**Background**

Bomb disposal teams need a machine that goes to a suspect object in their place, shows it to the operator, and lifts it or carries it away. The product is a remotely controlled tracked robot with a manipulator arm and a gripper. It works in streets, yards and buildings.

**Goals**

- Lift 15 kg with the arm stretched 1.1 m from its shoulder, on level ground, without tipping.
- Grip objects up to 180 mm wide with at least 400 N.
- Climb a 40° slope, and mount a 200 mm step in at least one direction of travel.
- Drive at 1.5 km/h or more on level ground.
- Work for 2 hours on one charge.
- Take commands by radio or by cable, and show the operator the route, the object and the fingertips.

**Constraints**

- It passes a 750 mm doorway and, folded for turning on landings, is at most 1,200 mm long.
- Its mass is at most 225 kg.
- It works in rain and mud.
- A stop control on the machine ends all powered motion. A raised load must then stay up, and the video must stay on.
- The on-board supply is 24 V, to suit the teams' 24 V, 10 A chargers.
- Ten robots are built a year.
- The maker is a special-vehicle firm with a general machine shop, sheet metal work, welding, painting, 3D printing and electronics assembly. Outside suppliers offer castings, forgings, mouldings, gear cutting, heat treatment, plating, drives and cameras.

## Design

**1. What the loads ask**

The arm is laid out for 15 kg at 1.27 m from the shoulder, beyond the 1.1 m asked.

- The load gives 15 × 9.81 × 1.27 = 187 N m at the shoulder.
- The arm, estimated at 20 kg with its centre 0.6 m out, adds 118 N m. The total is 305 N m.
- On 40° a robot of 205 kg needs 205 × 9.81 × sin 40° = 1,293 N from two tracks.

**2. A track that changes its shape**

A 200 mm step needs a belt end well above the ground. A fixed track with such an end would be about 1,420 mm long, against the 1,200 mm allowed. So the rear idlers sit on levers that turn from 5° to 90° above level.

- Low, they hold the belt 236 mm up at the rear, and the robot mounts steps backwards.
- Upright, they leave a length of 1,080 mm.

Each lever has its own actuator, so no cross shaft runs through the hull.

The belt's path changes with the lever's angle, so a gas spring pushes each idler outward. This leaves at least 1,370 N in the belt against a peak pull of 130 N m / 0.1035 m = 1,256 N. A jack screw backs off by 70 mm to free the belt for changing.

**3. Track drives inside the hull**

A 13-tooth sprocket on a 50 mm pitch moves the belt 650 mm a turn. The slope needs 1,293 / 2 × 0.1035 = 67 N m a side. The bought gear motor gives 75 N m at 48 rpm. Two taper roller bearings carry the belt's pull, so the reducer carries only torque.

The end rollers are fixed. The small ones ride in pairs on rocking bogies, which share the load on rough ground.

**4. A hull that also balances the arm**

The sides are 9.53 mm aluminium 6061-T6, welded to a bent pan of 4.76 mm 5052-H32. Steel of equal mass would be 3.3 mm thick, too thin for the M5 threads in the side's edges.

Two lead batteries, 29 kg together, stand 540 mm behind the front rollers and give 154 N m against tipping. A lithium pack of a third of the mass would lose about 100 N m of that. Each battery gasses through a hose out of the rear wall.

**5. Arm drives kept near the shoulder**

A ram on a 78 mm crank could lift the arm. Over 150° of travel, however, its leverage falls to 20 mm at the ends, and at the lower end it would need about 12 kN. A strain wave reducer on the shoulder's axis gives the same torque at every angle.

For the elbow, a motor at the joint would add its weight half a metre further out. It lies beside the beam's root instead. A screw inside the 74 × 70 × 5 mm beam works the elbow through rockers and couplers. The 56 mm screw tube sets the beam's size; bending gives only about 11 MPa.

| Axis | Worst need | Given |
|---|---|---|
| Lever | 460 N m (estimate) | 9 kN × 57 mm = 510 N m |
| Turret, ground 10° out of level | 305 × sin 10° = 53 N m | 150 N m |
| Shoulder | 305 N m | 382 N m |
| Elbow | 77 + 18 = 95 N m | see below |
| Wrist pitch | 54 + 8 = 62 N m | 80 N m |
| Wrist roll, load 100 mm off axis | 15 N m | 20 N m |

The elbow's ram has about 40 mm of leverage with the arm straight and 30 mm folded. So 95 N m asks 2.4 to 3.2 kN. The motor's 7.5 N m gives about 4.4 kN through the 4 mm lead at 37% efficiency.

The turret's crossed roller bearing takes 580 N m of tilt. The shoulder shaft is 40 mm, in two taper roller bearings, one in each 25.4 mm cheek.

**6. Jaws that stay parallel**

Jaws swinging on pivots 260 mm behind their tips would stand 20° off parallel at 180 mm. They would push out anything with friction below 0.37. Parallelogram links keep the pads parallel up to 200 mm.

One 2,200 N screw draws a crosshead that moves both jaws. Each gets at least 1,100 × 55 / 105 = 576 N before friction. Bronze ways guide the crosshead, so the screw only pulls.

**7. Stopping, seeing and wiring**

- The stop button opens the contactor's coil circuit. Spring brakes or self-locking screws then hold every loaded axis. Control board, modem and video are fed from ahead of the contactor. On the video's feed the turret camera's tilt motor would stay live, so it has its own 24 V from behind the contactor. This comes from the left joint driver's fourth brake output, which the self-locking gripper leaves free, by two more cores in one of the turret's cables.
- A tilting zoom camera on the turret shows the route, one on the forearm shows the object, and one on the gripper sees the fingertips.
- Four torsion cables pass the turret's 30 mm bore and hang in a free loop below, which takes ±170°. Outside the arm, loops span shoulder and elbow. A slip ring serves the wrist's roll.

**8. Making ten a year**

At this number nothing gets its own mould or die.

- **Hull, trays, hoods:** cut and bent sheet and plate, with one thickness in each piece. Most screws of the hull's covers go into plate edges or welded bars.
- **Roller arms, gear cases, jaws, cheeks:** milled from two sides, so pockets and bores open to a face. The jaws, their outer links, the elbow link and the forearm cheeks are 7075-T6.
- **Rollers, drums, turret cover, actuator tubes:** turned 6061-T6.
- **Pins and shafts:** C45, stainless 420 or 42CrMo4, with bearing journals hardened and ground on the pivot pins and lever axles.
- **Gears:** hobbed, with open run-out for the cutter.
- **Bought:** belts, motors, reducers, worm set, lead screws, gas springs, bearings, seals, cameras, drivers and batteries.

**9. Assembly and service**

1. Weld the hull, with the lever pivots' doublers last, then paint it.
2. Fit trunnions, roller arms, pivot pins and bogies while the hull is empty.
3. Fit the final drives.
4. Fit actuators, lever axles and levers. Lay on the belts with the jack screws backed off, then tighten these.
5. Fit batteries and electronics.
6. Build the turret drive on its deck plate and lower it in as one unit.
7. Pass the harness through the turret and lay its seal round it. Then fit shoulder fork, upper arm, mast and forearm with gripper.
8. Set the sensors' zero points and test.

The screwed rear cover opens the batteries and both electronics trays. The batteries are charged in place.

**10. Check against the brief**

- **15 kg at 1.1 m:** joint torques met at 1.27 m. Tipping is to be tested; the estimated margin is only about 1.3, so full reach is for level ground. A tilt sensor on the control tray lets the control board stop arm and tracks before slope and reach together tip the robot, and leave only the way back open; its limits have to be worked out.
- **Grip:** met, 200 mm, and 576 N before friction against 400 N.
- **40° slope:** drive torque not shown, as 67 of 75 N m leaves 8 a side for track friction, which has to be measured. If friction takes more, the gearheads need a higher ratio than 63 to 1; the speed has a fifth to spare for it. Grip on the ground, which needs friction of 0.84, and balance are to be tested.
- **200 mm step:** to be tested; the belt's end stands 236 mm up.
- **Speed:** met, 1.87 km/h.
- **2 hours at 24 V:** to be tested. The batteries' 1,080 Wh allow a mean of 540 W at most, and lead gives less at this rate.
- **Radio or cable, and views:** met on the robot, by a modem with aerials and a tether socket, and by three cameras. The operator's console isn't in the model and has to be chosen to suit them.
- **Doorway:** met, 658 mm over the hub caps.
- **Folded length:** met, 1,080 mm over the tracks. With the shoulder at 110° and the elbow fully folded, the arm stays within that.
- **Mass:** not certain yet. The specified 205 kg is a sum by groups, only 20 kg under the limit, and larger doublers come on top. The pieces have to be summed one by one, and the robot must be weighed.
- **Rain and mud:** to be tested. The shoulder motor, stop button and tether socket stand in the open without a specified sealing class, and must be ordered with one.
- **Stop control:** met. Tracks, levers, arm, gripper and the turret camera's tilt stop and hold, and the video stays on.
- **24 V charger:** met, by a fused socket in the rear wall.
- **Ten a year:** met with general machine tools, and outside suppliers for gear cutting, hardening and plating.

Two weak spots remain. With a lever upright, its axle loads the hull's side to an estimated 104 MPa beside welds that leave about 110, even with the 12.7 mm doubler; this needs a load test. The margin is 1.06 where 1.5 is usual, so a thicker and longer doubler must bring the stress down to 110 / 1.5 = 73 MPa, at some cost in mass. Its thickness and outline have to be worked out together, because the bare side next to its welds bends too. Turret, shoulder and roll have no hard stops and rely on their sensors. Turret and shoulder must get stops just outside their ranges, because an overrun would tear their cables; the roll's slip ring lets it turn on.

The model that follows lacks the relief of the levers' pivots and the two hard stops. These and the tilt sensor's limits hold up its release.

design.py (build123d, millimetres) builds the pieces and their assembly, and ends with product, the parts list, where each made piece names the folder of its shop programs. Part 1 of 6:

FILE: design.py
"""MRK-25UT-02: tracked bomb disposal robot with two idler levers, a five-axis arm and a parallel gripper."""
from collections import defaultdict
from contextlib import contextmanager
from math import acos, asin, atan, atan2, ceil, cos, degrees, dist, hypot, pi, radians, sin, sqrt, tan

from build123d import *


# ---------------------------------------------------------------- stock and standards
SHEET_1, SHEET_2, SHEET_3, PLATE_5, PLATE_6, PLATE_8, PLATE_10, PLATE_13, PLATE_16, PLATE_25 = 0.91, 1.9, 3.04, 4.76, 6.35, 7.94, 9.53, 12.7, 15.88, 25.4
FLAT_BAR = 3
BEND_RADIUS = {SHEET_1: 1, SHEET_2: 2, SHEET_3: 4, PLATE_5: 6, FLAT_BAR: 6}
PITCH = {3: 0.5, 4: 0.7, 5: 0.8, 6: 1, 8: 1.25, 10: 1.5, 12: 1.75, 16: 2}  # ISO 261 coarse
CLEAR = {3: 3.4, 4: 4.5, 5: 5.5, 6: 6.6, 8: 9}  # ISO 273 medium
SUNK_HEAD = 2.24  # ISO 10642, in thread diameters
FINE = 1.5  # pitch of lock nuts, rams and glands
GEAR_KEY, WHEEL_KEY = (4, 7.8), (6, 12.8)  # DIN 6885 keyways: width, reach from the axis
LEAD_IN, RUN, TIGHT, DRIVEN = 0.5, 0.05, 0.04, 0.09  # chamfer; running clearance, light and heavy interference, all on the shaft
SEAT, DOWEL_FIT = 0.02, 0.03  # N7 bearing seats lie this much under the outer ring, and reamed holes under an m6 dowel
SLIP = 0.1  # across milled flats that go into a broached square or a groove, where screws then clamp them
BALL_BEARINGS = {"7000": (10, 26, 8), "7003": (17, 35, 10), "6004": (20, 42, 12), "6202": (15, 35, 11), "6804": (20, 32, 7), "6808": (40, 52, 7), "3202": (15, 35, 15.9)}  # ISO 15
TAPER_BEARINGS = {"32006": (30, 55, 17, 13), "32008": (40, 68, 19, 14.5)}  # ISO 355: bore, outside, width, width of the cup
LOCATING_PIN, PLUG_LENGTH = (6, 16), 12  # ISO 8734 dowel, half of it in each piece; a keyed plug screwed on its socket
CIRCLIPS = {12: (11.5, 1, 1.1), 35: (33, 1.5, 1.6), 40: (37.5, 1.75, 1.85)}  # DIN 471: groove, thickness, groove width
THICK_WASHERS, WASHERS = {12: (13, 35, 5), 16: (17, 45, 6)}, {12: (13, 24, 2.5), 16: (17, 30, 3)}  # DIN 6340, hardened; ISO 7089

# ---------------------------------------------------------------- hull
HULL_HALF, HULL_REAR, HULL_FRONT, HULL_BOTTOM, HULL_TOP = 210, -918, 98, 90, 340
HULL_INNER = HULL_HALF - PLATE_10
DECK_REAR, DECK_FRONT, DECK_UNDER = -372, -95, 332
DECK_TOP = DECK_UNDER + PLATE_13
NOSE_TOP, NOSE_BOTTOM = 294, 176
SLOPE = degrees(atan2(NOSE_TOP - DECK_TOP, HULL_FRONT - DECK_FRONT))
PAN_PATH = [(-912, HULL_TOP), (-912, 130), (-878, 96), (10, 96), (92, 178), (92, 290)]
FLOOR = PAN_PATH[2][1] + PLATE_5
PANEL_X, PANEL_Z = -80, 313
GASKET, GASKET_GAP, LEDGE = 3, 2, 14  # foam squeezed by a third, on a ledge inside the screws
PANEL_PATH = [(PANEL_X - SHEET_3, DECK_UNDER - GASKET_GAP), (PANEL_X - SHEET_3, 287), (PAN_PATH[-1][0] - PLATE_5, 287)]
SWITCH_Y, STOP_Y, SOCKET_Y = list(range(20, 171, 30)), -45, -120
GUARD_PATH = [(0, 12), (0, -15), (30, -15)]  # a shelf under the switches' levers, held by their nuts
CROSS_BAR = (20, 12)
REAR_WALL = PAN_PATH[0][0] + PLATE_5
HATCH = (REAR_WALL + CROSS_BAR[0], DECK_REAR - CROSS_BAR[0])  # between the two cross bars
COVER_SCREWS = [(x, s * (HULL_HALF - PLATE_10 / 2)) for x in range(-890, -400, 120) for s in (-1, 1)]
BAR_SCREWS = [(DECK_REAR - CROSS_BAR[0] / 2, y) for y in (-70, 70)]
REAR_BAR_SCREWS = [(x + HATCH[0] - DECK_REAR, y) for x, y in BAR_SCREWS]
DECK_SCREWS = [(x, s * (HULL_HALF - PLATE_10 / 2)) for x in range(-354, -100, 80) for s in (-1, 1)]
FRAME_SCREWS = [(x, s * (HULL_HALF - PLATE_10 / 2)) for x in (25, 100, 175) for s in (-1, 1)]
NOSE_SCREWS, NOSE_STAY = [(s * (HULL_HALF - PLATE_10 / 2), z) for z in (195, 270) for s in (-1, 1)], (0, 272)
WHIPS, STUB = [(-828, 150), (-705, 150)], (-480, 125)
SIDE_GLAND, DRAIN, CHARGE_SOCKET = (-470, 200), (-592, 0), (-110, 294)
# batteries and electronics
BATTERY, BATTERY_X, BATTERY_Y = (197, 165, 170), -740, 84  # at the rear, against the arm's load
BATTERY_PAD, PAD_GAP, STRAP_WIDTH = 6, 4, 50
GAS_PORT, HOSE, HOSE_END = (-45, 158, 10), (4, 7), (28, 15, 10)  # a port at each end of the lid: place, depth; hose: bore, outside; beyond the wall: straight, bend, drop
TRAY_X, TRAY_SIZE, MOUNT_HEIGHT, TIER = -500, (150, 350), 15, 120  # the control tray stands over the power tray, both under the hatch
TRAY_MOUNTS = [(x, y) for x in (-60, 60) for y in (-166, 166)]
MODULE_SPAN, MODULE_Y, STRIP_Y, STRIP_HEIGHT = 110, [-130, -65, 0, 65, 130], -16, 8
MODULES = {"Radio modem": (30, 0), "Video transmitter": (34, 3), "Track driver": (36, 4), "Joint driver": (32, 4), "Contactor": (52, 0)}  # height, fins
ON_TRAYS = {(0, 0): "Radio modem", (0, 1): "Video transmitter", (1, 0): "Track driver", (1, 1): "Joint driver", (1, 2): "Contactor", (1, 3): "Joint driver", (1, 4): "Track driver"}  # tray, place
POLES, POLE_HEIGHT, LUG, FUSE_REACH = [(-75, 58), (75, 58)], 8, (2, 30, 5), 38  # minus and plus; lug: thickness, reach, radius of its barrel
ISOLATOR_Z, ISOLATOR_DEPTH, VENT = 287, 30, (110, 305)
BOARD_SIZE, BOARD_Y, BOARD_THICK, BOARD_RISE = (122, 142), 65, 1.6, 10
BOARD_PLUGS = {"supply": (53, 46), "stop": (53, 28), "coil": (53, 10), "switches": (53, -14), "bus": (53, -44), "video": (-30, -63), "right lever": (0, -63), "left lever": (0, 63), "arm": (28, 63), "tilt": (30, -44)}
BOARD_HOLES = [(x * MODULE_SPAN / 2, y * BOARD_Y) for x in (-1, 1) for y in (-1, 1)]
TILT_SENSOR = (30, -22, 20)  # its place on the control tray, between video transmitter and board; its height
TILT_FEET = [(TILT_SENSOR[0] + x, TILT_SENSOR[1]) for x in (-22, 22)]
STRAP_FOOT = BATTERY[0] / 2 + 24
STRAP_STUDS = [(x * STRAP_FOOT, y * BATTERY_Y) for x in (-1, 1) for y in (-1, 1)]
HOSE_GLANDS = [(s * (BATTERY_Y - GAS_PORT[0]), FLOOR + SHEET_3 + GAS_PORT[1]) for s in (-1, 1)]

# ---------------------------------------------------------------- running gear
TRACK_OUT, TRACK_WIDTH, TRACK_PITCH, TRACK_LINKS = 65, 100, 50, 62  # middle of the track, out from the hull's side
BAND, CLEAT, HORN = 7, 13, 15
DRIVE_HORN, GUIDE_HORN, WHEEL_GAP = 14, (20, 30, 27), 64  # guide horns: inner side, outer side at root and tip; they run in the same gap of every wheel
TRACK_Y = HULL_HALF + TRACK_OUT
SPROCKET, SPROCKET_R, SPROCKET_TEETH = (0, 200), 100, 13
DRIVE_PCD, REDUCER_PCD, HUB_PCD, DRUM_PCD = 124, 92, 62, 146
DRIVE_BACK, DRIVE_NOSE, DRIVE_BEARINGS, DRIVE_PILOT = -20, 47, (-8, 38), 106
DRIVE_JOURNAL, DRIVE_END, DRIVE_KEY, DRIVE_KEY_AT = 25, -68, (8, 7, 45), (8.5, -66)  # DIN 6885 A, its floor and start: 94 MPa at 130 N m
TRACK_MOTOR, TRACK_PLUGS = (80, 92, 152, 178), (122, 161)  # diameter; ends of gearhead, motor and brake; sockets for power and signals
HUB_FACE = TRACK_OUT - PLATE_16 / 2
DRUM_WIDTH, CAP_D = TRACK_WIDTH / 2 - PLATE_16 / 2, 120
BIG_ROLLER, SMALL_ROLLER, IDLER_D, ROLLER_WEB, IDLER_WEB = 130, 76, 180, 38, 42
ARM_WIDTH, ARM_SQUARE, AXLE_HEXAGON = 30, 22, 6  # DIN 79 square; height of the hexagon
FRONT_ARM = ((-305, 135), (-200, BAND + CLEAT + BIG_ROLLER / 2))  # trunnion, roller
REAR_ARM = ((-703, 176), (-875, BAND + CLEAT + BIG_ROLLER / 2))
BOGIES, BOGIE_SPAN, BOGIE_STOP, BOGIE_TOP = [(-668, 122), (-422, 122)], 116, 46, 20
BAND_GIVE = 0.5  # the small rollers press so far into the rubber under the robot's weight
BOGIE_DROP = BOGIES[0][1] - BAND - CLEAT - SMALL_ROLLER / 2 + BAND_GIVE
STOP_TIP, STOP_HOLE, STOP_SHANK, STOP_FLATS = 12, 23, 13, (4, 18)
BOGIE_SWING = degrees(2 * asin((STOP_HOLE - STOP_TIP) / 4 / BOGIE_STOP))
BOSS_D, BOSS_PILOT, BOSS_PCD, PIN_SHANK, PIN_FLATS, BOSS_OUT = 60, 25, 42, 18, (6, 24), TRACK_OUT - ARM_WIDTH / 2

# ---------------------------------------------------------------- idler levers
LEVER_PIVOT, LEVER_RANGE = (-685, 302), (5, 90)
DOUBLER_REACH, DOUBLER_TIP, DOUBLER_FOOT = 165, 15, (30, 40)  # each way from the pivot; height of its ends; half width and depth of its foot
BEAD_ROOM = 5  # between doubler and hatch ledge, for the ledge's weld
LEVER_ANGLE = {"right": 21, "left": 14}
HUB_WIDTH, HUB_NECK, HUB_RECESS = 80, 46, 12
CRANK, CRANK_ANGLE, EYE_HALF = 78, 139, 7.9
TUBE_D, TUBE_BORE, TUBE_END, TUBE_SPIGOT, GUIDE, HEAD_NECK, HEAD_WIDTH = 62, 44, 380, (60, 6), (295, 375), 45, 44
LEVER_SHORTEST, LEVER_LONGEST = TUBE_END + HEAD_NECK, 530  # the head meets the tube; the slot's end meets the key
KEY_AT, KEY_SIZE, KEY_PLATE, KEY_SEAT, KEY_SCREW = 258, (28, 10), (54, 16, 6), 29, 20  # the rod's key: length, width; its plate, on a flat of the tube
ROD_REACH, ROD_BORE, ROD_FLOOR, SLOT_FLOOR = 294, 29, 82, 16.3  # from the idler's axis
ROD_WEB, ROD_TIP = 10, (24, 46)  # the web that the gas spring presses on; the hollow in front of it: bore, depth
# The gas spring gives 2.55 kN at 5 degrees and 3.05 at 50: the track keeps 1370 N or more against a peak pull of 1256.
# With the track thrown, its oil lets the rod out to the key at 0.3 m/s, with 0.2 J
GAS_TUBE, GAS_ROD, GAS_LENGTH, GAS_STROKE, GAS_STUD = (28, 191), 14, 314, 120, (10, 12)  # GAS_LENGTH: extended, between the shoulders
GAS_SEAT, SHOE = LEVER_LONGEST + 3 - ROD_FLOOR - GAS_LENGTH, (22, 8)  # the shoe on its rod: length, and that of its boss
# The jack screw slants past the pivot. Backed off by 70, it frees the spring and 80 mm of track, which then passes over the wheels
JACK, JACK_SLANT, JACK_OFFSET, JACK_TIP, JACK_LUG, JACK_MOUTH = (12, 100), 12, 29, 5, (33, 10), (12.5, 27)  # tip: off the shoe's middle; lug: reach, half width
ANCHOR, ANCHOR_TO_CASE = (-150, 267), 90

# ---------------------------------------------------------------- screw actuators of levers and elbow
MODULE, GEAR_WIDTH, BACKLASH = 1.5, 12, 0.12
CASE_DEPTH, CASE_WALL, GEAR_NEAR, GEAR_FAR = 40, 16, 12, 30
LEVER_TEETH, ELBOW_TEETH, TURRET_TEETH = 40, 33, 60
LEVER_MOTOR_X, ELBOW_MOTOR_X = MODULE * LEVER_TEETH, 2 * MODULE * ELBOW_TEETH
LID_SCREWS = [(x, y) for x in (-29, LEVER_MOTOR_X + 29) for y in (-29, 29)]
MOTOR_PCD, MOTOR_PILOT, TUBE_PCD = 36, 24, 46
LEVER_MOTOR, TURRET_MOTOR, ELBOW_MOTOR = (52, 52, 80, 30), (52, 34, 76, 32), (62, 62, 100, 36)  # diameter; lengths of gearhead, motor and tail
LEVER_TUBE, ELBOW_TUBE = (60, 335), (56, 254)
SCREW_LEAD, SCREW_END, NUT_LENGTH, RAM_D, RAM_LENGTH, RAM_THREAD, CLEVIS_LENGTH = 4, 244, 50, 28, 189, 16, 52
SCREW_LOCK = (12, 22, 8)  # the M12 x 1 nut that takes the screw's pull: thread, outside, height

# ---------------------------------------------------------------- turret and shoulder
TURRET_X, COVER_TOP, TABLE_TOP = -230, 404, 457
UNIT_BODY, UNIT_PCD, UNIT_OUT, UNIT_OUT_PCD, UNIT_IN, UNIT_IN_PCD = 115, 132, 25, 72, -39.5, 45  # strain wave unit, size 32
UNIT_FLANGE, UNIT_PILOT = 147, (56, 2.5)  # they centre cover and neck
COVER_PCD, COVER_RING = 178, (153, 2)
HARNESS_SEAL, SEAL_RECESS = (88, 3), 2.4  # squeezed by a fifth
HARNESS = {10: (-6, -6), 9: (-6, 6), 6: (6, -6), 5: (6, 6)}  # diameter of each cable, and its place in the turret's bore
CABLE_TUBE = (30, 35)  # bore, seat
NECK_HEIGHT, NECK_FLANGE = TABLE_TOP - PLATE_13 - DECK_TOP - UNIT_OUT, 12
TURRET_MOTOR_X = -MODULE * (LEVER_TEETH + TURRET_TEETH) / 2
TURRET_MOTOR_Z = UNIT_IN + 3 - GEAR_FAR
PILLARS, PILLAR_D, PILLAR_SEAT = [(x, y) for x in (-110, 30) for y in (-70, 70)], 16, 1.5
PILLAR_LENGTH = -PLATE_13 - TURRET_MOTOR_Z - PLATE_6 + 2 * PILLAR_SEAT
SHOULDER, SHOULDER_ANGLE = (-210, 530), 62
CHEEK_IN, CHEEK_CUP, DRUM_D, SPLINE_D, SPLINE_PCD, FLEX_PCD = 25, 10.9, 142, 135, 120, 50  # strain wave set, size 40; eight M8 hold its cup to 800 N m
CHEEK_OUT = CHEEK_IN + PLATE_25
CONE_BACK = CHEEK_IN + CHEEK_CUP + TAPER_BEARINGS["32008"][2]
FLEX_SEAT = 65
CARRIER = (24, 10)  # of aluminium: it keeps the steel shaft from shorting the magnet
SPLINE_SEAT, SPLINE_WIDTH, DRUM_END = FLEX_SEAT + 28.6, 17, 121
FOOT_SCREWS, FOOT_PINS = (-29, 0, 29), (-14.5, 14.5)
TIE_SCREWS, TIE_PCD, TIE_R = (180, 210), 123, 9  # behind the arm's sweep; with the tie, 1 kN of preload and the rated load put the flexspline 0.03 off centre
DRUM_CLAMP, COVER_CLAMP = 64, 22  # cable saddles: along the axis on top of the drum; above the axis on the sensor cover
TABLE_SCREWS = [(x, y) for x in (-54, 54) for y in (-15, 15)]
MAST_BOLTS, WORM_MOTOR_SCREWS, MOTOR_FLANGE, MOTOR_BARREL = (150, 180, 210), (0, 120, 270, 330), 6, (30, 34, 190)
BRACKET_IN = DRUM_END + MOTOR_FLANGE
PLATFORM_Z, PLATFORM_SCREWS, COLUMN, COLUMN_HEIGHT = 612, (-330, -295, -262), (-300, -105), 84
COLUMN_PIN = 13  # from the column's axis: it sets the camera's aim
JUNCTION, JUNCTION_SIZE, JUNCTION_SCREWS = (-356, -118), (56, 84, 74), [(-14, -30), (14, -30)]
HARNESS_PLUGS = {10: (-12, 10), 9: (-12, 32), 6: (12, 10), 5: (12, 32)}  # under the junction box, by cable
ARM_PLUGS, SENSOR_PLUGS, MAST_PLUG, LIGHT_PLUG, SHOULDER_PLUG = {7: 58, 11: 34}, [(24, 18), (6, 18)], (-20, 56), (-8, 20), (0, 18)
CRADLE_PATH = [(-35, 0), (40, 0), (40, 98), (-28, 98)]
MAST_HOOD_PATH = [(30, -50), (30, SHEET_2), (-34, SHEET_2), (-34, -75)]
MAST_CAMERA, TILT_HEAD, MAST_HOOD_SCREWS = (54, -75, 40), (63, 44, 21), [(0, -45), (0, 25)]  # body: side, rear, front; its tilting head: place, diameter, half width

# ---------------------------------------------------------------- upper arm: x along it from the shoulder, y toward its back
CASE_TOP, SCREW_LINE, BEAM, BEAM_END = 157, -21, (74, 70, 5), 511
ROOT_END = CASE_TOP - CASE_DEPTH - PLATE_6
ROOT_BOLTS = [(x, y) for x in (-28, 28) for y in (-36, 36)]
CAN_D, CAN_LENGTH, CAN_PCD = 108, 207, 99
STEADY_AT = 385
ELBOW, ROCKER_PIVOT, ROCKER_PIN, LINK_LENGTH, HEAD_THICK = (734, -140), (659, -112), (691, -14), 117, 40
FOREARM_ANGLE, ELBOW_CRANK, ELBOW_CRANK_ANGLE = -53, 44, 136
ELBOW_RANGE, PROBE = (-45, 105), (8, 17.5)  # probe: diameter, and its tip from the screw's line
SWITCH_BOX, SWITCH_BOX_SCREWS, BEAM_CLAMPS, CLAMP_EYE = (250, 350), [(243, -18), (357, 18)], [(215, 4), (420, 4), (468, 4)], (18, 11.5)  # from the screw's line
ROCKER_JOURNAL, ROCKER_IN = 14, HEAD_THICK / 2 + 0.5

# ---------------------------------------------------------------- forearm: x along the worm from the wrist's axis, y up
FOREARM_IN, FOREARM_TOP, WRIST, WORM_TILT = 21, 62, 150, 6  # WRIST: from the elbow; the tilt lifts the motor's tail over the arm's head
FOREARM_OUT = FOREARM_IN + PLATE_13
COUPLER_IN, ELBOW_PIN_HEAD = FOREARM_OUT + 0.5, (30, 6)
WORM_MODULE, WORM_D, WORM_TEETH, WORM_Y, WORM_BACK, WORM_FRONT, WHEEL_ROOM = 2.5, 22, 23, 40, -36, 17, 65.5
WORM_ANGLE = degrees(asin(WORM_MODULE / WORM_D))
WORM_LEAD = pi * WORM_MODULE / cos(radians(WORM_ANGLE))
WRIST_EYES = (0, 0, 36), (21, 47.5, 9.5), (2, FOREARM_TOP - 9, 9)
HOUSING_SCREWS, HOUSING_PINS = [(-50, -16), (-50, 3), (-33, -22), (8, 53.5)], [(-42, -6), (-8, 54)]
MOTOR_PLATE_SCREWS = [(x, y) for x in (-17.5, 17.5) for y in (-17.5, 17.5)]
PITCH_MOTOR, PITCH_CAP, PITCH_PCD, PITCH_PILOT = (40, 62, 44), (34, 38), 34, 26  # diameter, gearhead, motor; cap over brake and encoder: 144 in all
PITCH_PLUG = (27, -130, 18)  # angled: over the axis, from the face, and its reach to the left
PITCH_SHAFT, PITCH_KEY = (10, 26), (3, 6.4, 7, 25)  # DIN 6885: width, reach of the keyway, ends; 105 MPa at 10 N m
CAMERA_SCREWS = [(x, s * (FOREARM_IN + PLATE_13 / 2)) for x in (-112, -76) for s in (-1, 1)]
CAMERA_AT, LAMP_SPREAD, HOOD_SCREWS = -33, 52, [(-47, 16), (-19, 16)]
SPLICE_AT, SPLICE_SIZE, SPLICE_SCREWS = (-84, 26), (44, 24), [(0, -16), (0, 16)]  # outside the left cheek
SPLICE_PLUGS, TRUNK_PLUG, MOTOR_PLUG = {"camera": (7, 7), "right lamp": (13, 18), "left lamp": (-8, 18)}, (-4, 14), (14, 9)  # on its top; behind and in front; behind
CAMERA_PLATE_PATH = [(-78, 26), (-78, 0), (78, 0), (78, 26)]
HOOD_PATH = [(78 + SHEET_2, 4), (78 + SHEET_2, 48), (-78 - SHEET_2, 48), (-78 - SHEET_2, 4)]

# ---------------------------------------------------------------- wrist: x along the forearm from the elbow, y up
SMALL_PCD, SMALL_PILOT, ROLL_MOTOR, GRIP_MOTOR = 27, 19, 102, 84
SMALL_SHAFT, ROLL_SHAFT, PINION_PIN = 8, 32, 9  # diameter; length and cross pin, from the motor's face
YOKE_HOLE, YOKE_GROMMET = (203, 0), 12
BLOCK, BLOCK_SIZE, WRIST_SQUARE, SLEEVE_END = (211, 233), 70, 15, 213
YOKE_SCREWS = [(x, y) for x in (217, 227) for y in (-27, 27)]
ROLL_MODULE, ROLL_TEETH, PINION_TEETH, ROLL_BEARINGS, ROLL_FACE = 1, 64, 16, (218, 246), 240
ROLL_MOTOR_Y = ROLL_MODULE * (ROLL_TEETH + PINION_TEETH) / 2
PINION, BRIDGE_SCREWS = (244, 253), [(44, -22.5), (44, 22.5)]
ROLL_COVER, ROLL_SEAL = (233.5, 56, 38), (57, 2)  # its back and half sizes; the O-ring that it turns on, squeezed by a sixth
SLIP_RING, LEAD_SLOT = (206, 225), (221, 281, 7)  # ends along the spindle; the slot's width

# ---------------------------------------------------------------- gripper, in the forearm's directions
BASE, RECESS, GRIP_HALF, SPINDLE_END, SPINDLE_PCD = (249, 270), (259, 52), 34, 317, 49
BASE_SCREWS, BASE_PINS, PLATE_FRONT = [(261, -60), (261, 60)], [(264.5, -30), (264.5, 30)], 398
BRIDGE_BACK, COVER_FEET = BASE[1] - ROLL_SHAFT, [(-x, y) for x, y in BRIDGE_SCREWS]
ROLL_SEAL_AT = (ROLL_COVER[0] + BRIDGE_BACK - LEAD_IN) / 2
INNER_PIVOT, OUTER_STEP, JAW_LINK, JAW_FACE, JAW_WIDTH = (308, 85), (7, 27), 105, 22, 40
JAW_GAP, JAW_WIDEST = 110, 200
SLOT_ANGLE, CROSS_PIN, GRIP_SCREW = -76, (-36, 30), 85
NOSE, GRIP_NUT = (-3, 12, 11), (14, 20, 3)  # the crosshead's nose: back, front, half height; its nut: body, flange, flange's thickness
# A bronze way in each plate guides the crosshead: they take the 33 N m of one jaw at 500 N with 8 MPa, and the screw only pulls
WAY_START, WAY_WIDTH, WAY_IN, WAY_SUNK, WAY_SCREWS, GUARD_SCREW = 280, 10, 24.2, 1, [(x, 0) for x in (290, 336, 382)], 29.5
SCREW_GUARD_PATH = [(SPINDLE_END + 1 - PLATE_FRONT, -NOSE[2] - 0.4 - SHEET_1), (SHEET_1, -NOSE[2] - 0.4 - SHEET_1), (SHEET_1, 9)]
# The camera stands on the left plate, midway between the jaws, and sees the fingertips through any gap
GRIP_CAMERA, CAMERA_FOOT, CAMERA_RISE, CAMERA_TOE, CAMERA_LEAD = (20, 50), (308, 339), 26, 14, (278, -66, 8)  # diameter, length; lead: place, hole
FOOT_HOLES = [(CAMERA_FOOT[0] + 8, y) for y in (-9, 9)]
LINK_IN, LINK_BAR, LINK_SPACER_D, LINK_HUB, JAW_JOURNAL, CROSSHEAD_HALF = 28.7, 24, 14, 11, 10, 28
PAD, PAD_SCREWS, PAD_PITCH, PAD_DEPTH = (14, 152), (29, 125), 6, 2.4
PAD_GROOVES = [x for x in range(PAD[0] + 3, PAD[1], PAD_PITCH) if all(abs(x - s) > 8 for s in PAD_SCREWS)]
PAD_FURROWS, FURROW_DEPTH = (-15, -9, 9, 15), 2  # lengthwise, so that the teeth also hold what stands upright


# ================================================================ geometry
def polar(r, angle, about=(0, 0)):
    return about[0] + r * cos(radians(angle)), about[1] + r * sin(radians(angle))


def ring(pcd, count, start=0, about=(0, 0)):
    return [polar(pcd / 2, start + 360 * k / count, about) for k in range(count)]


def heading(a, b):
    return degrees(atan2(b[1] - a[1], b[0] - a[0]))


def tangents(eyes):
    """For circles (x, y, r) listed anticlockwise: the outward direction of the straight from each to the next."""
    return [heading(a, b) - degrees(acos((a[2] - b[2]) / dist(a[:2], b[:2]))) for a, b in zip(eyes, eyes[1:] + eyes[:1])]


def track_wheels(angle, length, grow=0):
    idler = polar(length, 180 - angle, LEVER_PIVOT)
    return [(*at, r + grow) for at, r in ((SPROCKET, SPROCKET_R), (idler, IDLER_D / 2), (REAR_ARM[1], BIG_ROLLER / 2), (FRONT_ARM[1], BIG_ROLLER / 2))]


def track_runs(angle, length):
    """The arcs and straights of the track's pitch line: (length, wheel, outward direction at the start, curved)."""
    eyes = track_wheels(angle, length, BAND / 2)
    out, runs = tangents(eyes), []
    for k, eye in enumerate(eyes):
        after = eyes[(k + 1) % len(eyes)]
        runs.append((radians((out[k] - out[k - 1]) % 360) * eye[2], eye, out[k - 1], True))
        runs.append((dist(polar(eye[2], out[k], eye), polar(after[2], out[k], after)), eye, out[k], False))
    return runs


def lever_length(angle):
    """From pivot to idler, where the spring has pushed the track taut."""
    low, high = LEVER_SHORTEST - 50, LEVER_LONGEST + 50
    for _ in range(40):
        mid = (low + high) / 2
        low, high = (mid, high) if sum(run[0] for run in track_runs(angle, mid)) < TRACK_LINKS * TRACK_PITCH else (low, mid)
    return mid


def link_angle(gap):
    return degrees(asin((gap / 2 + JAW_FACE - INNER_PIVOT[1]) / JAW_LINK))


def crosshead_at(gap):
    return INNER_PIVOT[0] - CROSS_PIN[0] + (INNER_PIVOT[1] - CROSS_PIN[1]) / tan(radians(-SLOT_ANGLE - link_angle(gap)))


ELBOW_EYE = polar(WRIST, 180 + WORM_TILT)
CRANK_EYE = polar(ELBOW_CRANK, ELBOW_CRANK_ANGLE + WORM_TILT, ELBOW_EYE)
COUPLER_PIN = polar(ELBOW_CRANK, ELBOW_CRANK_ANGLE + FOREARM_ANGLE - SHOULDER_ANGLE, ELBOW)
ORIGIN = [(0, 0)]


def ram_pin(elbow):
    """Along the upper arm, with the elbow turned by this angle."""
    crank = polar(ELBOW_CRANK, ELBOW_CRANK_ANGLE + FOREARM_ANGLE - SHOULDER_ANGLE + elbow, ELBOW)
    rocker, coupler, span = dist(ROCKER_PIVOT, ROCKER_PIN), dist(ROCKER_PIN, COUPLER_PIN), dist(ROCKER_PIVOT, crank)
    x, y = polar(rocker, heading(ROCKER_PIVOT, crank) + degrees(acos((rocker ** 2 + span ** 2 - coupler ** 2) / (2 * rocker * span))), ROCKER_PIVOT)
    return x - sqrt(LINK_LENGTH ** 2 - (y - SCREW_LINE) ** 2)


RAM_PIN = (ram_pin(0), SCREW_LINE)
LIMITS = [(round(ram_pin(end) - CLEVIS_LENGTH - RAM_LENGTH + 2), 0) for end in ELBOW_RANGE[::-1]]  # the magnet ring at the ends of the elbow's range


# ================================================================ sketches and features
def section(*corners):
    """Half section of a turned piece; a corner is (diameter, z) or (diameter, z, chamfer)."""
    points, plain = [], [Vector(c[0] / 2, c[1]) for c in corners]
    for k, (corner, p) in enumerate(zip(corners, plain)):
        ends = (plain[k - 1], plain[(k + 1) % len(plain)])
        points += [p + (end - p).normalized() * corner[2] for end in ends] if len(corner) > 2 else [p]
    return Face(Wire.make_polygon([(p.X, 0, p.Y) for p in points]))


def outline(*corners):
    """A closed outline; a corner is (x, y) or (x, y, radius)."""
    ends, edges = [], []
    for before, c, after in zip(corners[-1:] + corners[:-1], corners, corners[1:] + corners[:1]):
        into, out, r = heading(before, c), heading(c, after), c[2] if len(c) > 2 else 0
        turn = (out - into + 180) % 360 - 180
        back, side = r * tan(radians(abs(turn) / 2)), 90 if turn > 0 else -90
        ends.append((polar(-back, into, c), polar(back, out, c)))
        if r:
            edges.append(Edge.make_three_point_arc(ends[-1][0], polar(r, into + turn / 2 - side, polar(r, into + side, ends[-1][0])), ends[-1][1]))
    edges += [Edge.make_line(a[1], b[0]) for a, b in zip(ends, ends[1:] + ends[:1]) if dist(a[1], b[0]) > 1e-6]
    return Face(Wire.combine(edges)[0])


def panel(x0, x1, y0, y1, r=0):
    return outline((x0, y0, r), (x1, y0, r), (x1, y1, r), (x0, y1, r))


def wrap(*eyes):
    """The outline drawn tight round circles (x, y, r), listed anticlockwise."""
    out, edges = tangents(eyes), []
    for k, eye in enumerate(eyes):
        after, turn = eyes[(k + 1) % len(eyes)], (out[k] - out[k - 1]) % 360
        if eye[2]:
            edges.append(Edge.make_three_point_arc(*(polar(eye[2], out[k - 1] + turn * f, eye) for f in (0, 0.5, 1))))
        edges.append(Edge.make_line(polar(eye[2], out[k], eye), polar(after[2], out[k], after)))
    return Face(Wire(edges))


def folded(path, thickness):
    """Section of bent sheet: one face follows the path, the metal lies to its left."""
    ways, radius = [heading(a, b) for a, b in zip(path, path[1:])], BEND_RADIUS[thickness]
    near, far = [path[0]], [polar(thickness, ways[0] + 90, path[0])]
    for p, a, b in zip(path[1:], ways, ways[1:]):
        turn = (b - a + 180) % 360 - 180
        near.append((*p, radius + thickness * (turn > 0)))
        far.append((*polar(thickness / cos(radians(turn / 2)), a + turn / 2 + 90, p), radius + thickness * (turn < 0)))
    return outline(*near, path[-1], polar(thickness, ways[-1] + 90, path[-1]), *far[::-1])


def teeth(module, count, helix=0, addendum=1):
    """Outline of a 20 degree involute gear, with the middle of a tooth on +x."""
    pitch, pressure = module * count / 2 / cos(radians(helix)), atan(tan(radians(20)) / cos(radians(helix)))
    base, tip, root = pitch * cos(pressure), pitch + addendum * module, pitch - 1.25 * module
    half = lambda r: degrees(pi / 2 / count - BACKLASH / 2 / pitch + tan(pressure) - pressure - tan(acos(base / r)) + acos(base / r))
    start, edges = max(base, root + 0.35 * module), []
    foot = min(half(start) + degrees(0.2 * module / root), 180 / count - 0.2)
    for k in range(count):
        mid = 360 * k / count
        for s in (-1, 1):
            edges.append(Edge.make_line(polar(root, mid + s * foot), polar(start, mid + s * half(start))))
            edges.append(Edge.make_three_point_arc(*(polar(r, mid + s * half(r)) for r in (start, (start + tip) / 2, tip))))
        edges.append(Edge.make_three_point_arc(*(polar(tip, mid + s * half(tip)) for s in (-1, 0, 1))))
        edges.append(Edge.make_line(polar(root, mid + foot), polar(root, mid + 360 / count - foot)))
    return Face(Wire.combine(edges)[0])


def entry(spot, level, way):
    """Where a drill enters. way: "-Z", "+Y", ...; spot: the other two coordinates in the order x, y, z."""
    k = "XYZ".index(way[1])
    return Plane((*spot[:k], level, *spot[k:]), x_dir=(0, 1, 0) if k == 0 else (1, 0, 0), z_dir=[(i == k) * (-1 if way[0] == "+" else 1) for i in range(3)]).location


def lathe(*corners, mode=Mode.ADD):
    revolve(section(*corners), Axis.Z, mode=mode)


def slab(sketch, start, end, axis="Z", mode=Mode.ADD):
    """Extrudes a sketch between two levels of an axis; the sketch's x and y are the other two axes in order."""
    plane, way = {"X": (Plane.YZ, (1, 0, 0)), "Y": (Plane.XZ, (0, 1, 0)), "Z": (Plane.XY, (0, 0, 1))}[axis]
    extrude(sketch.moved(Pos(Vector(way) * start) * plane.location), amount=end - start, dir=way, mode=mode)


def pocket(sketch, start, end, axis="Z"):
    slab(sketch, start, end, axis, Mode.SUBTRACT)


def stepped(spots, level, way, *steps, mode=Mode.SUBTRACT):
    """Holes, or with Mode.ADD bosses, of one profile: steps are (diameter, depth)."""
    tool = Solid.revolve(section((0, -steps[0][1]), *((d, -z) for d, z in steps), (0, -steps[-1][1])), 360, Axis.Z)
    add([tool.moved(entry(spot, level, way)) for spot in spots], mode=mode)


def drill(spots, level, way, d, depth):
    stepped(spots, level, way, (d, 0), (d, depth))


def boss(spots, level, way, d, height):
    stepped(spots, level, way, (d, 0), (d, height), mode=Mode.ADD)


def seat(spots, level, way, d, depth):
    """A bore that fits, with its lead-in."""
    stepped(spots, level, way, (d + 2 * LEAD_IN, 0), (d, LEAD_IN), (d, depth))


def through(spots, start, end, d):
    """A bore along z that fits, with a lead-in at both ends."""
    stepped(spots, end, "-Z", (d + 2 * LEAD_IN, 0), (d, LEAD_IN), (d, end - start - LEAD_IN), (d + 2 * LEAD_IN, end - start))


def pin_seat(spots, level, way):
    """A locating pin is pressed to its floor."""
    seat(spots, level, way, LOCATING_PIN[0] - DOWEL_FIT, LOCATING_PIN[1] / 2)


def pin_hole(spots, level, way, depth):
    """Slips over a locating pin."""
    seat(spots, level, way, LOCATING_PIN[0] + DOWEL_FIT, depth)


def plugged(spots, level, way, d):
    """A keyed socket with its plug screwed on, on a bought unit."""
    stepped(spots, level, way, (0.8 * d, -2), (0.8 * d, 3), (d, 3), (d, PLUG_LENGTH - 2), (0.7 * d, PLUG_LENGTH), mode=Mode.ADD)


def flats(across, start, end):
    """Two spanner flats, facing +x and -x."""
    for s in (-1, 1):
        pocket(panel(*sorted((s * across / 2, s * across)), -across, across), start, end)


def tap(spots, level, way, m, depth, pitch=None):
    """A blind thread, and the core hole below it."""
    pitch = pitch or PITCH[m]
    core = round(m - pitch + 0.01, 1)
    stepped(spots, level, way, (m, 0), (m, depth), (core, depth), (core, depth + ceil(4 * pitch) / 2))


def countersink(spots, level, way, m, depth):
    """For an ISO 10642 head."""
    stepped(spots, level, way, (SUNK_HEAD * m, 0), (CLEAR[m], (SUNK_HEAD * m - CLEAR[m]) / 2), (CLEAR[m], depth))


def counterbore(spots, level, way, m, sunk, depth):
    """For an ISO 4762 head."""
    head = {4: 8, 5: 10, 6: 11, 8: 15}[m]
    stepped(spots, level, way, (head, 0), (head, sunk), (CLEAR[m], sunk), (CLEAR[m], depth))


def keyway(width, reach, start, end):
    """DIN 6885, toward +x."""
    pocket(panel(0, reach, -width / 2, width / 2), start, end)


def keyseat(width, floor, start, end):
    """DIN 6885 A, in the +x side of a shaft."""
    pocket(wrap((0, start + width / 2, width / 2), (0, end - width / 2, width / 2)), floor, floor + width, "X")


def clip_groove(shaft, start):
    """Corners of a DIN 471 groove, in rising z."""
    groove, _, width = CIRCLIPS[shaft]
    return (groove, start), (groove, start + width)


def spun(*corners):
    """A piece that is only its turned section."""
    with BuildPart() as piece:
        lathe(*corners)
    return piece.part


def sleeve(bore, outside, length, edge=0.3):
    return spun((bore, 0, edge), (outside, 0, edge), (outside, length, edge), (bore, length, edge))


# ================================================================ hull
def make_hull_side():
    """Lies in the robot's x and z."""
    mid = PLATE_10 / 2
    with BuildPart() as side:
        slab(outline((HULL_REAR, HULL_TOP), (HULL_REAR, HULL_BOTTOM + 38, 12), (HULL_REAR + 38, HULL_BOTTOM, 12), (12, HULL_BOTTOM, 12), (HULL_FRONT, NOSE_BOTTOM), (HULL_FRONT, NOSE_TOP),
                     (DECK_FRONT, DECK_TOP), (DECK_FRONT, DECK_UNDER), (DECK_REAR, DECK_UNDER), (DECK_REAR, HULL_TOP)), 0, PLATE_10)
        drill([SPROCKET], PLATE_10, "-Z", DRIVE_PILOT + 0.4, PLATE_10)
        drill(ring(DRIVE_PCD, 6, 0, SPROCKET), PLATE_10, "-Z", 8, PLATE_10)
        for at, angle in ((LEVER_PIVOT, 0), *((arm[0], heading(*arm)) for arm in (FRONT_ARM, REAR_ARM))):
            drill([at], PLATE_10, "-Z", BOSS_PILOT, PLATE_10)
            drill(ring(BOSS_PCD, 4, angle + 45, at), PLATE_10, "-Z", CLEAR[8], PLATE_10)
        drill([*BOGIES, ANCHOR], PLATE_10, "-Z", PIN_SHANK, PLATE_10)
        drill([(x + BOGIE_STOP, z) for x, z in BOGIES], PLATE_10, "-Z", STOP_SHANK, PLATE_10)
        drill([SIDE_GLAND], PLATE_10, "-Z", 12, PLATE_10)
        tap([(x, mid) for x, _ in COVER_SCREWS[::2]], HULL_TOP, "-Y", 4, 9)
        tap([(x, mid) for x, _ in DECK_SCREWS[::2]], DECK_UNDER, "-Y", 5, 14)
        tap([(z, mid) for _, z in NOSE_SCREWS[::2]], HULL_FRONT, "-X", 4, 11)
        with Locations(Location((DECK_FRONT, DECK_TOP, 0), SLOPE)):
            tap([(x, mid) for x, _ in FRAME_SCREWS[::2]], 0, "-Y", 4, 12)
    return side.part


def make_pivot_doubler():
    """Spreads the moment of a lever's axle along the hull's side. Origin: the lever's pivot."""
    top, (half, depth) = HULL_TOP - GASKET_GAP - PLATE_5 - BEAD_ROOM - LEVER_PIVOT[1], DOUBLER_FOOT
    front = (half, -depth, 40), (DOUBLER_REACH, top - DOUBLER_TIP, 6), (DOUBLER_REACH, top, 2)
    with BuildPart() as doubler:
        slab(outline(*front, *((-x, y, r) for x, y, r in front[::-1])), 0, PLATE_13)
        drill([*ORIGIN, *ring(BOSS_PCD, 4, 45)], PLATE_13, "-Z", CLEAR[8], PLATE_13)  # for the sensor's cable and the axle's screws
    return doubler.part


def make_belly_pan():
    with BuildPart() as pan:
        slab(folded(PAN_PATH, PLATE_5), -HULL_INNER, HULL_INNER, "Y")
        drill([(TRAY_X + x, y) for x, y in TRAY_MOUNTS], FLOOR, "-Z", 5, PLATE_5)
        drill([(BATTERY_X + x, y) for x, y in STRAP_STUDS], FLOOR, "-Z", 6, PLATE_5)
        drill([DRAIN], FLOOR, "-Z", 12, PLATE_5)
        drill([NOSE_STAY], PAN_PATH[-1][0], "-X", 4, PLATE_5)
        drill([(0, ISOLATOR_Z), CHARGE_SOCKET], PAN_PATH[0][0], "+X", 20.2, PLATE_5)
        drill([VENT], PAN_PATH[0][0], "+X", 12.2, PLATE_5)
        drill(HOSE_GLANDS, PAN_PATH[0][0], "+X", 12, PLATE_5)
    return pan.part


def make_cross_bar():
    with BuildPart() as bar:
        slab(panel(DECK_REAR - CROSS_BAR[0], DECK_REAR, -HULL_INNER, HULL_INNER), HULL_TOP - CROSS_BAR[1], HULL_TOP)
        tap(BAR_SCREWS, HULL_TOP, "-Z", 4, 8.5)
    return bar.part


def make_switch_panel():
    with BuildPart() as tray:
        slab(folded(PANEL_PATH, SHEET_3), -HULL_INNER, HULL_INNER, "Y")
        for row, d in ((SWITCH_Y, 12.2), ([STOP_Y], 16.2), ([SOCKET_Y], 20.2)):
            drill([(y, PANEL_Z) for y in row], PANEL_X, "-X", d, SHEET_3)
    return tray.part


def make_switch_guard():
    with BuildPart() as guard:
        slab(folded(GUARD_PATH, SHEET_2), SWITCH_Y[0] - 14, SWITCH_Y[-1] + 14, "Y")
        drill([(y, 0) for y in SWITCH_Y], 0, "+X", 12.4, SHEET_2)
    return guard.part


def make_panel_frame():
    """x runs down the slope."""
    with BuildPart() as frame:
        slab(panel(1, 206, -HULL_HALF - 2, HULL_HALF + 2, 8), 0, PLATE_10)
        pocket(panel(22, 184, -HULL_HALF + 18, HULL_HALF - 18, 12), 0, PLATE_10)
        drill(FRAME_SCREWS, PLATE_10, "-Z", CLEAR[4], PLATE_10)
    return frame.part


def make_front_plate():
    """Lies in the robot's y and z."""
    with BuildPart() as plate:
        slab(panel(-HULL_HALF - 2, HULL_HALF + 2, NOSE_BOTTOM - 2, NOSE_TOP - 2, 3), 0, PLATE_6)
        countersink([*NOSE_SCREWS, NOSE_STAY], PLATE_6, "-Z", 4, PLATE_6)
    return plate.part


def make_rear_cover():
    with BuildPart() as cover:
        slab(panel(HULL_REAR, DECK_REAR - 0.5, -HULL_HALF - 2, HULL_HALF + 2, 4), 0, SHEET_3)
        drill(COVER_SCREWS + BAR_SCREWS + REAR_BAR_SCREWS, SHEET_3, "-Z", CLEAR[4], SHEET_3)
        drill([*WHIPS, STUB], SHEET_3, "-Z", 12.2, SHEET_3)
    return cover.part


def sealing_frame(rear, front, sealed_to, thickness, inset=0):
    """A ledge that fills the hull from rear to front, or with inset the gasket on it."""
    with BuildPart() as frame:
        slab(panel(rear + inset, front - inset, inset - HULL_INNER, HULL_INNER - inset), 0, thickness)
        pocket(panel(rear + LEDGE - inset, sealed_to - LEDGE + inset, LEDGE - inset - HULL_INNER, HULL_INNER - LEDGE + inset, 6), 0, thickness)
    return frame.part


def make_hatch_ledge():
    return sealing_frame(*HATCH, HATCH[1], PLATE_5)


def make_hatch_gasket():
    return sealing_frame(*HATCH, HATCH[1], GASKET, 2)


def make_deck_ledge():
    return sealing_frame(DECK_REAR, PANEL_X - SHEET_3, DECK_FRONT, PLATE_5)


def make_deck_gasket():
    return sealing_frame(DECK_REAR, DECK_FRONT, DECK_FRONT, GASKET, 2)


def make_deck():
    """Origin: the turret's axis, on the top face."""
    with BuildPart() as deck:
        slab(panel(DECK_REAR - TURRET_X + 0.3, DECK_FRONT - TURRET_X - 0.3, -HULL_HALF - 2, HULL_HALF + 2, 3), -PLATE_13, 0)
        seat(ORIGIN, 0, "-Z", UNIT_BODY, PLATE_13)
        drill(ring(UNIT_PCD, 12, 15), 0, "-Z", 5, PLATE_13)
        tap(ring(COVER_PCD, 8), 0, "-Z", 6, 7.7)
        seat(PILLARS, -PLATE_13, "+Z", PILLAR_D + 0.02, PILLAR_SEAT)
        tap(PILLARS, -PLATE_13, "+Z", 6, 9)
        drill([(x - TURRET_X, y) for x, y in DECK_SCREWS], 0, "-Z", CLEAR[5], PLATE_13)
    return deck.part


BATTERY_TRAY_PATH = [(x * (BATTERY_Y + BATTERY[1] / 2 + SHEET_3 + 4.5), z) for x, z in ((-1, 30), (-1, 0), (1, 0), (1, 30))]
STRAP_HALF, STRAP_RISE = BATTERY[0] / 2 + 3, BATTERY[2] + PAD_GAP
STRAP_PATH = [(-STRAP_FOOT - 9, 0), (-STRAP_HALF, 0), (-STRAP_HALF, STRAP_RISE), (STRAP_HALF, STRAP_RISE), (STRAP_HALF, 0), (STRAP_FOOT + 9, 0)]


def make_electronics_tray():
    with BuildPart() as tray:
        slab(panel(-TRAY_SIZE[0] / 2, TRAY_SIZE[0] / 2, -TRAY_SIZE[1] / 2, TRAY_SIZE[1] / 2, 6), 0, PLATE_5)
        drill(TRAY_MOUNTS, PLATE_5, "-Z", 6, PLATE_5)
        drill([(x * MODULE_SPAN / 2, y) for x in (-1, 1) for y in MODULE_Y] + TILT_FEET, PLATE_5, "-Z", 4, PLATE_5)
    return tray.part


def make_battery_tray():
    """x across the robot: the flanges hold the batteries sideways, the straps lengthwise."""
    with BuildPart() as tray:
        slab(folded(BATTERY_TRAY_PATH, SHEET_3), -STRAP_FOOT - 9, STRAP_FOOT + 9, "Y")
        drill([stud[::-1] for stud in STRAP_STUDS], SHEET_3, "-Z", 7.5, SHEET_3)
    return tray.part


def make_battery_strap():
    with BuildPart() as strap:
        slab(folded(STRAP_PATH, FLAT_BAR), -STRAP_WIDTH / 2, STRAP_WIDTH / 2, "Y")
        drill([(-STRAP_FOOT, 0), (STRAP_FOOT, 0)], FLAT_BAR, "-Z", 7.5, FLAT_BAR)
    return strap.part


def make_battery_pad():
    with BuildPart() as pad:
        slab(panel(5 - BATTERY[0] / 2, BATTERY[0] / 2 - 5, 5 - STRAP_WIDTH / 2, STRAP_WIDTH / 2 - 5, 3), -BATTERY_PAD, 0)
    return pad.part


def make_control_board():
    with BuildPart() as board:
        slab(panel(-BOARD_SIZE[0] / 2, BOARD_SIZE[0] / 2, -BOARD_SIZE[1] / 2, BOARD_SIZE[1] / 2), 0, BOARD_THICK)
        drill(BOARD_HOLES, BOARD_THICK, "-Z", 4.3, BOARD_THICK)
    return board.part


# ================================================================ final drive: z outward from the hull's side
def make_drive_housing():
    (inner, outer), (_, cup, width, cup_width) = DRIVE_BEARINGS, TAPER_BEARINGS["32006"]
    cup -= SEAT
    with BuildPart() as housing:
        lathe((60, DRIVE_BACK, LEAD_IN), (DRIVE_PILOT, DRIVE_BACK, 1), (DRIVE_PILOT, 0), (144, 0, LEAD_IN), (144, 10, 1), (76, 10), (76, DRIVE_NOSE, 1), (cup, DRIVE_NOSE, LEAD_IN), (cup, outer - width),
              (48, outer - width), (48, inner + width), (cup, inner + width), (cup, inner + width - cup_width - 2, LEAD_IN), (60, inner + width - cup_width - 2))
        countersink(ring(DRIVE_PCD, 6), 10, "-Z", 8, 10)
        tap(ring(REDUCER_PCD, 6, 30), DRIVE_BACK, "+Z", 6, 14)
    return housing.part

def make_drive_shaft():
    (inner, outer), flange = DRIVE_BEARINGS, DRIVE_NOSE + 1
    with BuildPart() as shaft:
        lathe((0, DRIVE_END), (DRIVE_JOURNAL, DRIVE_END, 1), (DRIVE_JOURNAL, inner - 11), (30, inner - 11, 1), (30, inner - 2), (27.6, inner - 2), (27.6, inner + 1), (30, inner + 1, LEAD_IN), (30, outer), (35, outer, LEAD_IN),
              (35, flange), (78, flange, LEAD_IN), (78, HUB_FACE, LEAD_IN), (40, HUB_FACE), (40, HUB_FACE + 10, 1), (0, HUB_FACE + 10))
        drill(ring(HUB_PCD, 6), HUB_FACE, "-Z", 8, HUB_FACE - flange)
        keyseat(DRIVE_KEY[0], *DRIVE_KEY_AT, DRIVE_KEY_AT[1] + DRIVE_KEY[2])
    return shaft.part


def make_sprocket_disc():
    """Its gaps take the track's horns."""
    step, corners = 360 / SPROCKET_TEETH, []
    for k in range(SPROCKET_TEETH):
        corners += [(*polar(r, k * step + a), edge) for r, a, edge in ((SPROCKET_R, -9.6, 2), (84, -5.5, 5), (84, 5.5, 5), (SPROCKET_R, 9.6, 2))]
    with BuildPart() as disc:
        slab(outline(*corners), -PLATE_16 / 2, PLATE_16 / 2)
        seat(ORIGIN, PLATE_16 / 2, "-Z", 40, PLATE_16)
        drill(ring(HUB_PCD, 6) + ring(DRUM_PCD, 6, 30), PLATE_16 / 2, "-Z", CLEAR[8], PLATE_16)
    return disc.part


def sprocket_drum():
    """z from the face that lies on the disc; the rim's flank guides the horns over their whole height."""
    flank, floor = (WHEEL_GAP - PLATE_16) / 2, 2 * (SPROCKET_R - HORN - 2)
    lathe((CAP_D + 6, 0, LEAD_IN), (floor, 0, LEAD_IN), (floor, flank), (2 * SPROCKET_R, flank, 2), (2 * SPROCKET_R, DRUM_WIDTH, 2), (CAP_D + 0.2, DRUM_WIDTH, LEAD_IN),
          (CAP_D + 0.2, DRUM_WIDTH - 6), (CAP_D + 6, DRUM_WIDTH - 6))


def make_outer_drum():
    with BuildPart() as drum:
        sprocket_drum()
        counterbore(ring(DRUM_PCD, 6, 30), DRUM_WIDTH, "-Z", 8, 9, DRUM_WIDTH)
    return drum.part


def make_inner_drum():
    with BuildPart() as drum:
        sprocket_drum()
        tap(ring(DRUM_PCD, 6, 30), 0, "+Z", 8, 18)
    return drum.part


def make_hub_cap():
    """Its skirt stands on the disc, under the drum's lip."""
    with BuildPart() as cap:
        lathe((CAP_D - 6, 0, LEAD_IN), (CAP_D + 5.6, 0, LEAD_IN), (CAP_D + 5.6, DRUM_WIDTH - 6), (CAP_D, DRUM_WIDTH - 6), (CAP_D, DRUM_WIDTH + 1), (CAP_D - 16, DRUM_WIDTH + 4), (0, DRUM_WIDTH + 4),
              (0, DRUM_WIDTH - 1), (CAP_D - 6, DRUM_WIDTH - 1))
    return cap.part


# ================================================================ rollers
def make_trunnion():
    end, half = BOSS_OUT + ARM_WIDTH - 0.5, (ARM_SQUARE - SLIP) / 2
    with BuildPart() as trunnion:
        lathe((0, -9), (BOSS_PILOT - 0.02, -9, LEAD_IN), (BOSS_PILOT - 0.02, 0), (BOSS_D, 0, LEAD_IN), (BOSS_D, BOSS_OUT, 1), (30, BOSS_OUT), (30, end, 1), (0, end))
        pocket(panel(-16, 16, -16, 16) - panel(-half, half, -half, half), BOSS_OUT, end)
        tap(ring(BOSS_PCD, 4, 45), 0, "+Z", 8, 18)
        tap(ORIGIN, end, "-Z", 8, 16)
    return trunnion.part


def roller_seats(spots, width=ARM_WIDTH, bearing="6202"):
    _, outside, depth = BALL_BEARINGS[bearing]
    drill(spots, width / 2, "-Z", outside - 6, width)
    seat(spots, width / 2, "-Z", outside - SEAT, depth)
    seat(spots, -width / 2, "+Z", outside - SEAT, depth)


def roller_arm(length):
    with BuildPart() as arm:
        slab(wrap((0, 0, 32), (length, 0, 24)), -ARM_WIDTH / 2, ARM_WIDTH / 2)
        pocket(panel(-ARM_SQUARE / 2, ARM_SQUARE / 2, -ARM_SQUARE / 2, ARM_SQUARE / 2), -ARM_WIDTH / 2, ARM_WIDTH / 2)
        roller_seats([(length, 0)])
    return arm.part


def make_front_arm():
    return roller_arm(dist(*FRONT_ARM))


def make_rear_arm():
    return roller_arm(dist(*REAR_ARM))


def make_arm_cap():
    with BuildPart() as cap:
        lathe((CLEAR[8], 0), (64, 0, LEAD_IN), (64, 11, 2), (SUNK_HEAD * 8, 11), (CLEAR[8], 11 - (SUNK_HEAD * 8 - CLEAR[8]) / 2))
    return cap.part


def make_pivot_pin():
    """Carries a bogie, or the eye of a lever actuator."""
    end = BOSS_OUT + ARM_WIDTH + 0.2
    with BuildPart() as pin:
        lathe((0, -34), (16, -34, 1.5), (16, -12), (13, -12), (13, -8), (PIN_SHANK - 0.02, -8, LEAD_IN), (PIN_SHANK - 0.02, 0), (BOSS_D, 0, LEAD_IN), (BOSS_D, PIN_FLATS[0]), (30, PIN_FLATS[1]), (30, BOSS_OUT - 0.2, LEAD_IN), (20 - RUN, BOSS_OUT - 0.2),
              (20 - RUN, end, LEAD_IN), (0, end))
        flats(41, *PIN_FLATS)
        tap(ORIGIN, end, "-Z", 8, 17)
    return pin.part


def make_stop_pin():
    """Stands in a wider hole of the bogie and ends its swing."""
    end, shank = BOSS_OUT + ARM_WIDTH - 2, STOP_SHANK - 0.02
    with BuildPart() as pin:
        lathe((0, -28.5), (12, -28.5, 1.2), (12, -11.5), (9.4, -11.5), (9.4, -7.5), (shank, -7.5, LEAD_IN), (shank, 0), (24, 0, LEAD_IN), (24, 20), (STOP_TIP, BOSS_OUT - 2), (STOP_TIP, end, LEAD_IN), (0, end))
        flats(21, *STOP_FLATS)
    return pin.part


def end_washer(m, outside, thickness):
    return spun((CLEAR[m], 0), (outside, 0, 0.3), (outside, thickness, LEAD_IN), (SUNK_HEAD * m, thickness), (CLEAR[m], thickness - (SUNK_HEAD * m - CLEAR[m]) / 2))


def make_pivot_washer():
    return end_washer(8, 30, 6)


def make_bogie():
    half = BOGIE_SPAN / 2
    with BuildPart() as bogie:
        slab(outline((-half - 21, -BOGIE_DROP - 21, 20), (-half + 21, -BOGIE_DROP - 21, 16), (-half + 30, -36, 12), (half - 30, -36, 12), (half - 21, -BOGIE_DROP - 21, 16), (half + 21, -BOGIE_DROP - 21, 20),
                     (half + 21, -BOGIE_DROP + 12, 20), (BOGIE_STOP + 16, BOGIE_TOP, 16), (-14, BOGIE_TOP, 20), (-half - 21, -BOGIE_DROP + 12, 20)), -ARM_WIDTH / 2, ARM_WIDTH / 2)
        through(ORIGIN, -ARM_WIDTH / 2, ARM_WIDTH / 2, 24)
        drill(ORIGIN, BOGIE_TOP, "-Y", 6, 10)  # grease goes in between the two bushes and drives dirt out
        drill([(BOGIE_STOP, 0)], ARM_WIDTH / 2, "-Z", STOP_HOLE, ARM_WIDTH)
        roller_seats([(-half, -BOGIE_DROP), (half, -BOGIE_DROP)])
    return bogie.part


def wheel_axle(d, half, head, m, across):
    """z from the middle of the track; head: diameter and height. Its hexagon holds it while the nut is tightened: M12 to 40 N m, M16 to 60."""
    core, top, end = m - 1.5 * PITCH[m], half + head[1], -half - THICK_WASHERS[m][2] - m - 6
    with BuildPart() as axle:
        lathe((0, end), (m, end, 1.2), (m, -half - 2), (core, -half - 2), (core, -half + 2), (d, -half + 2, LEAD_IN), (d, half), (head[0], half, 0.3), (head[0], top, 1.5), (0, top))
        pocket(panel(-across, across, -across, across) - hexagon(across), top - AXLE_HEXAGON, top)
    return axle.part
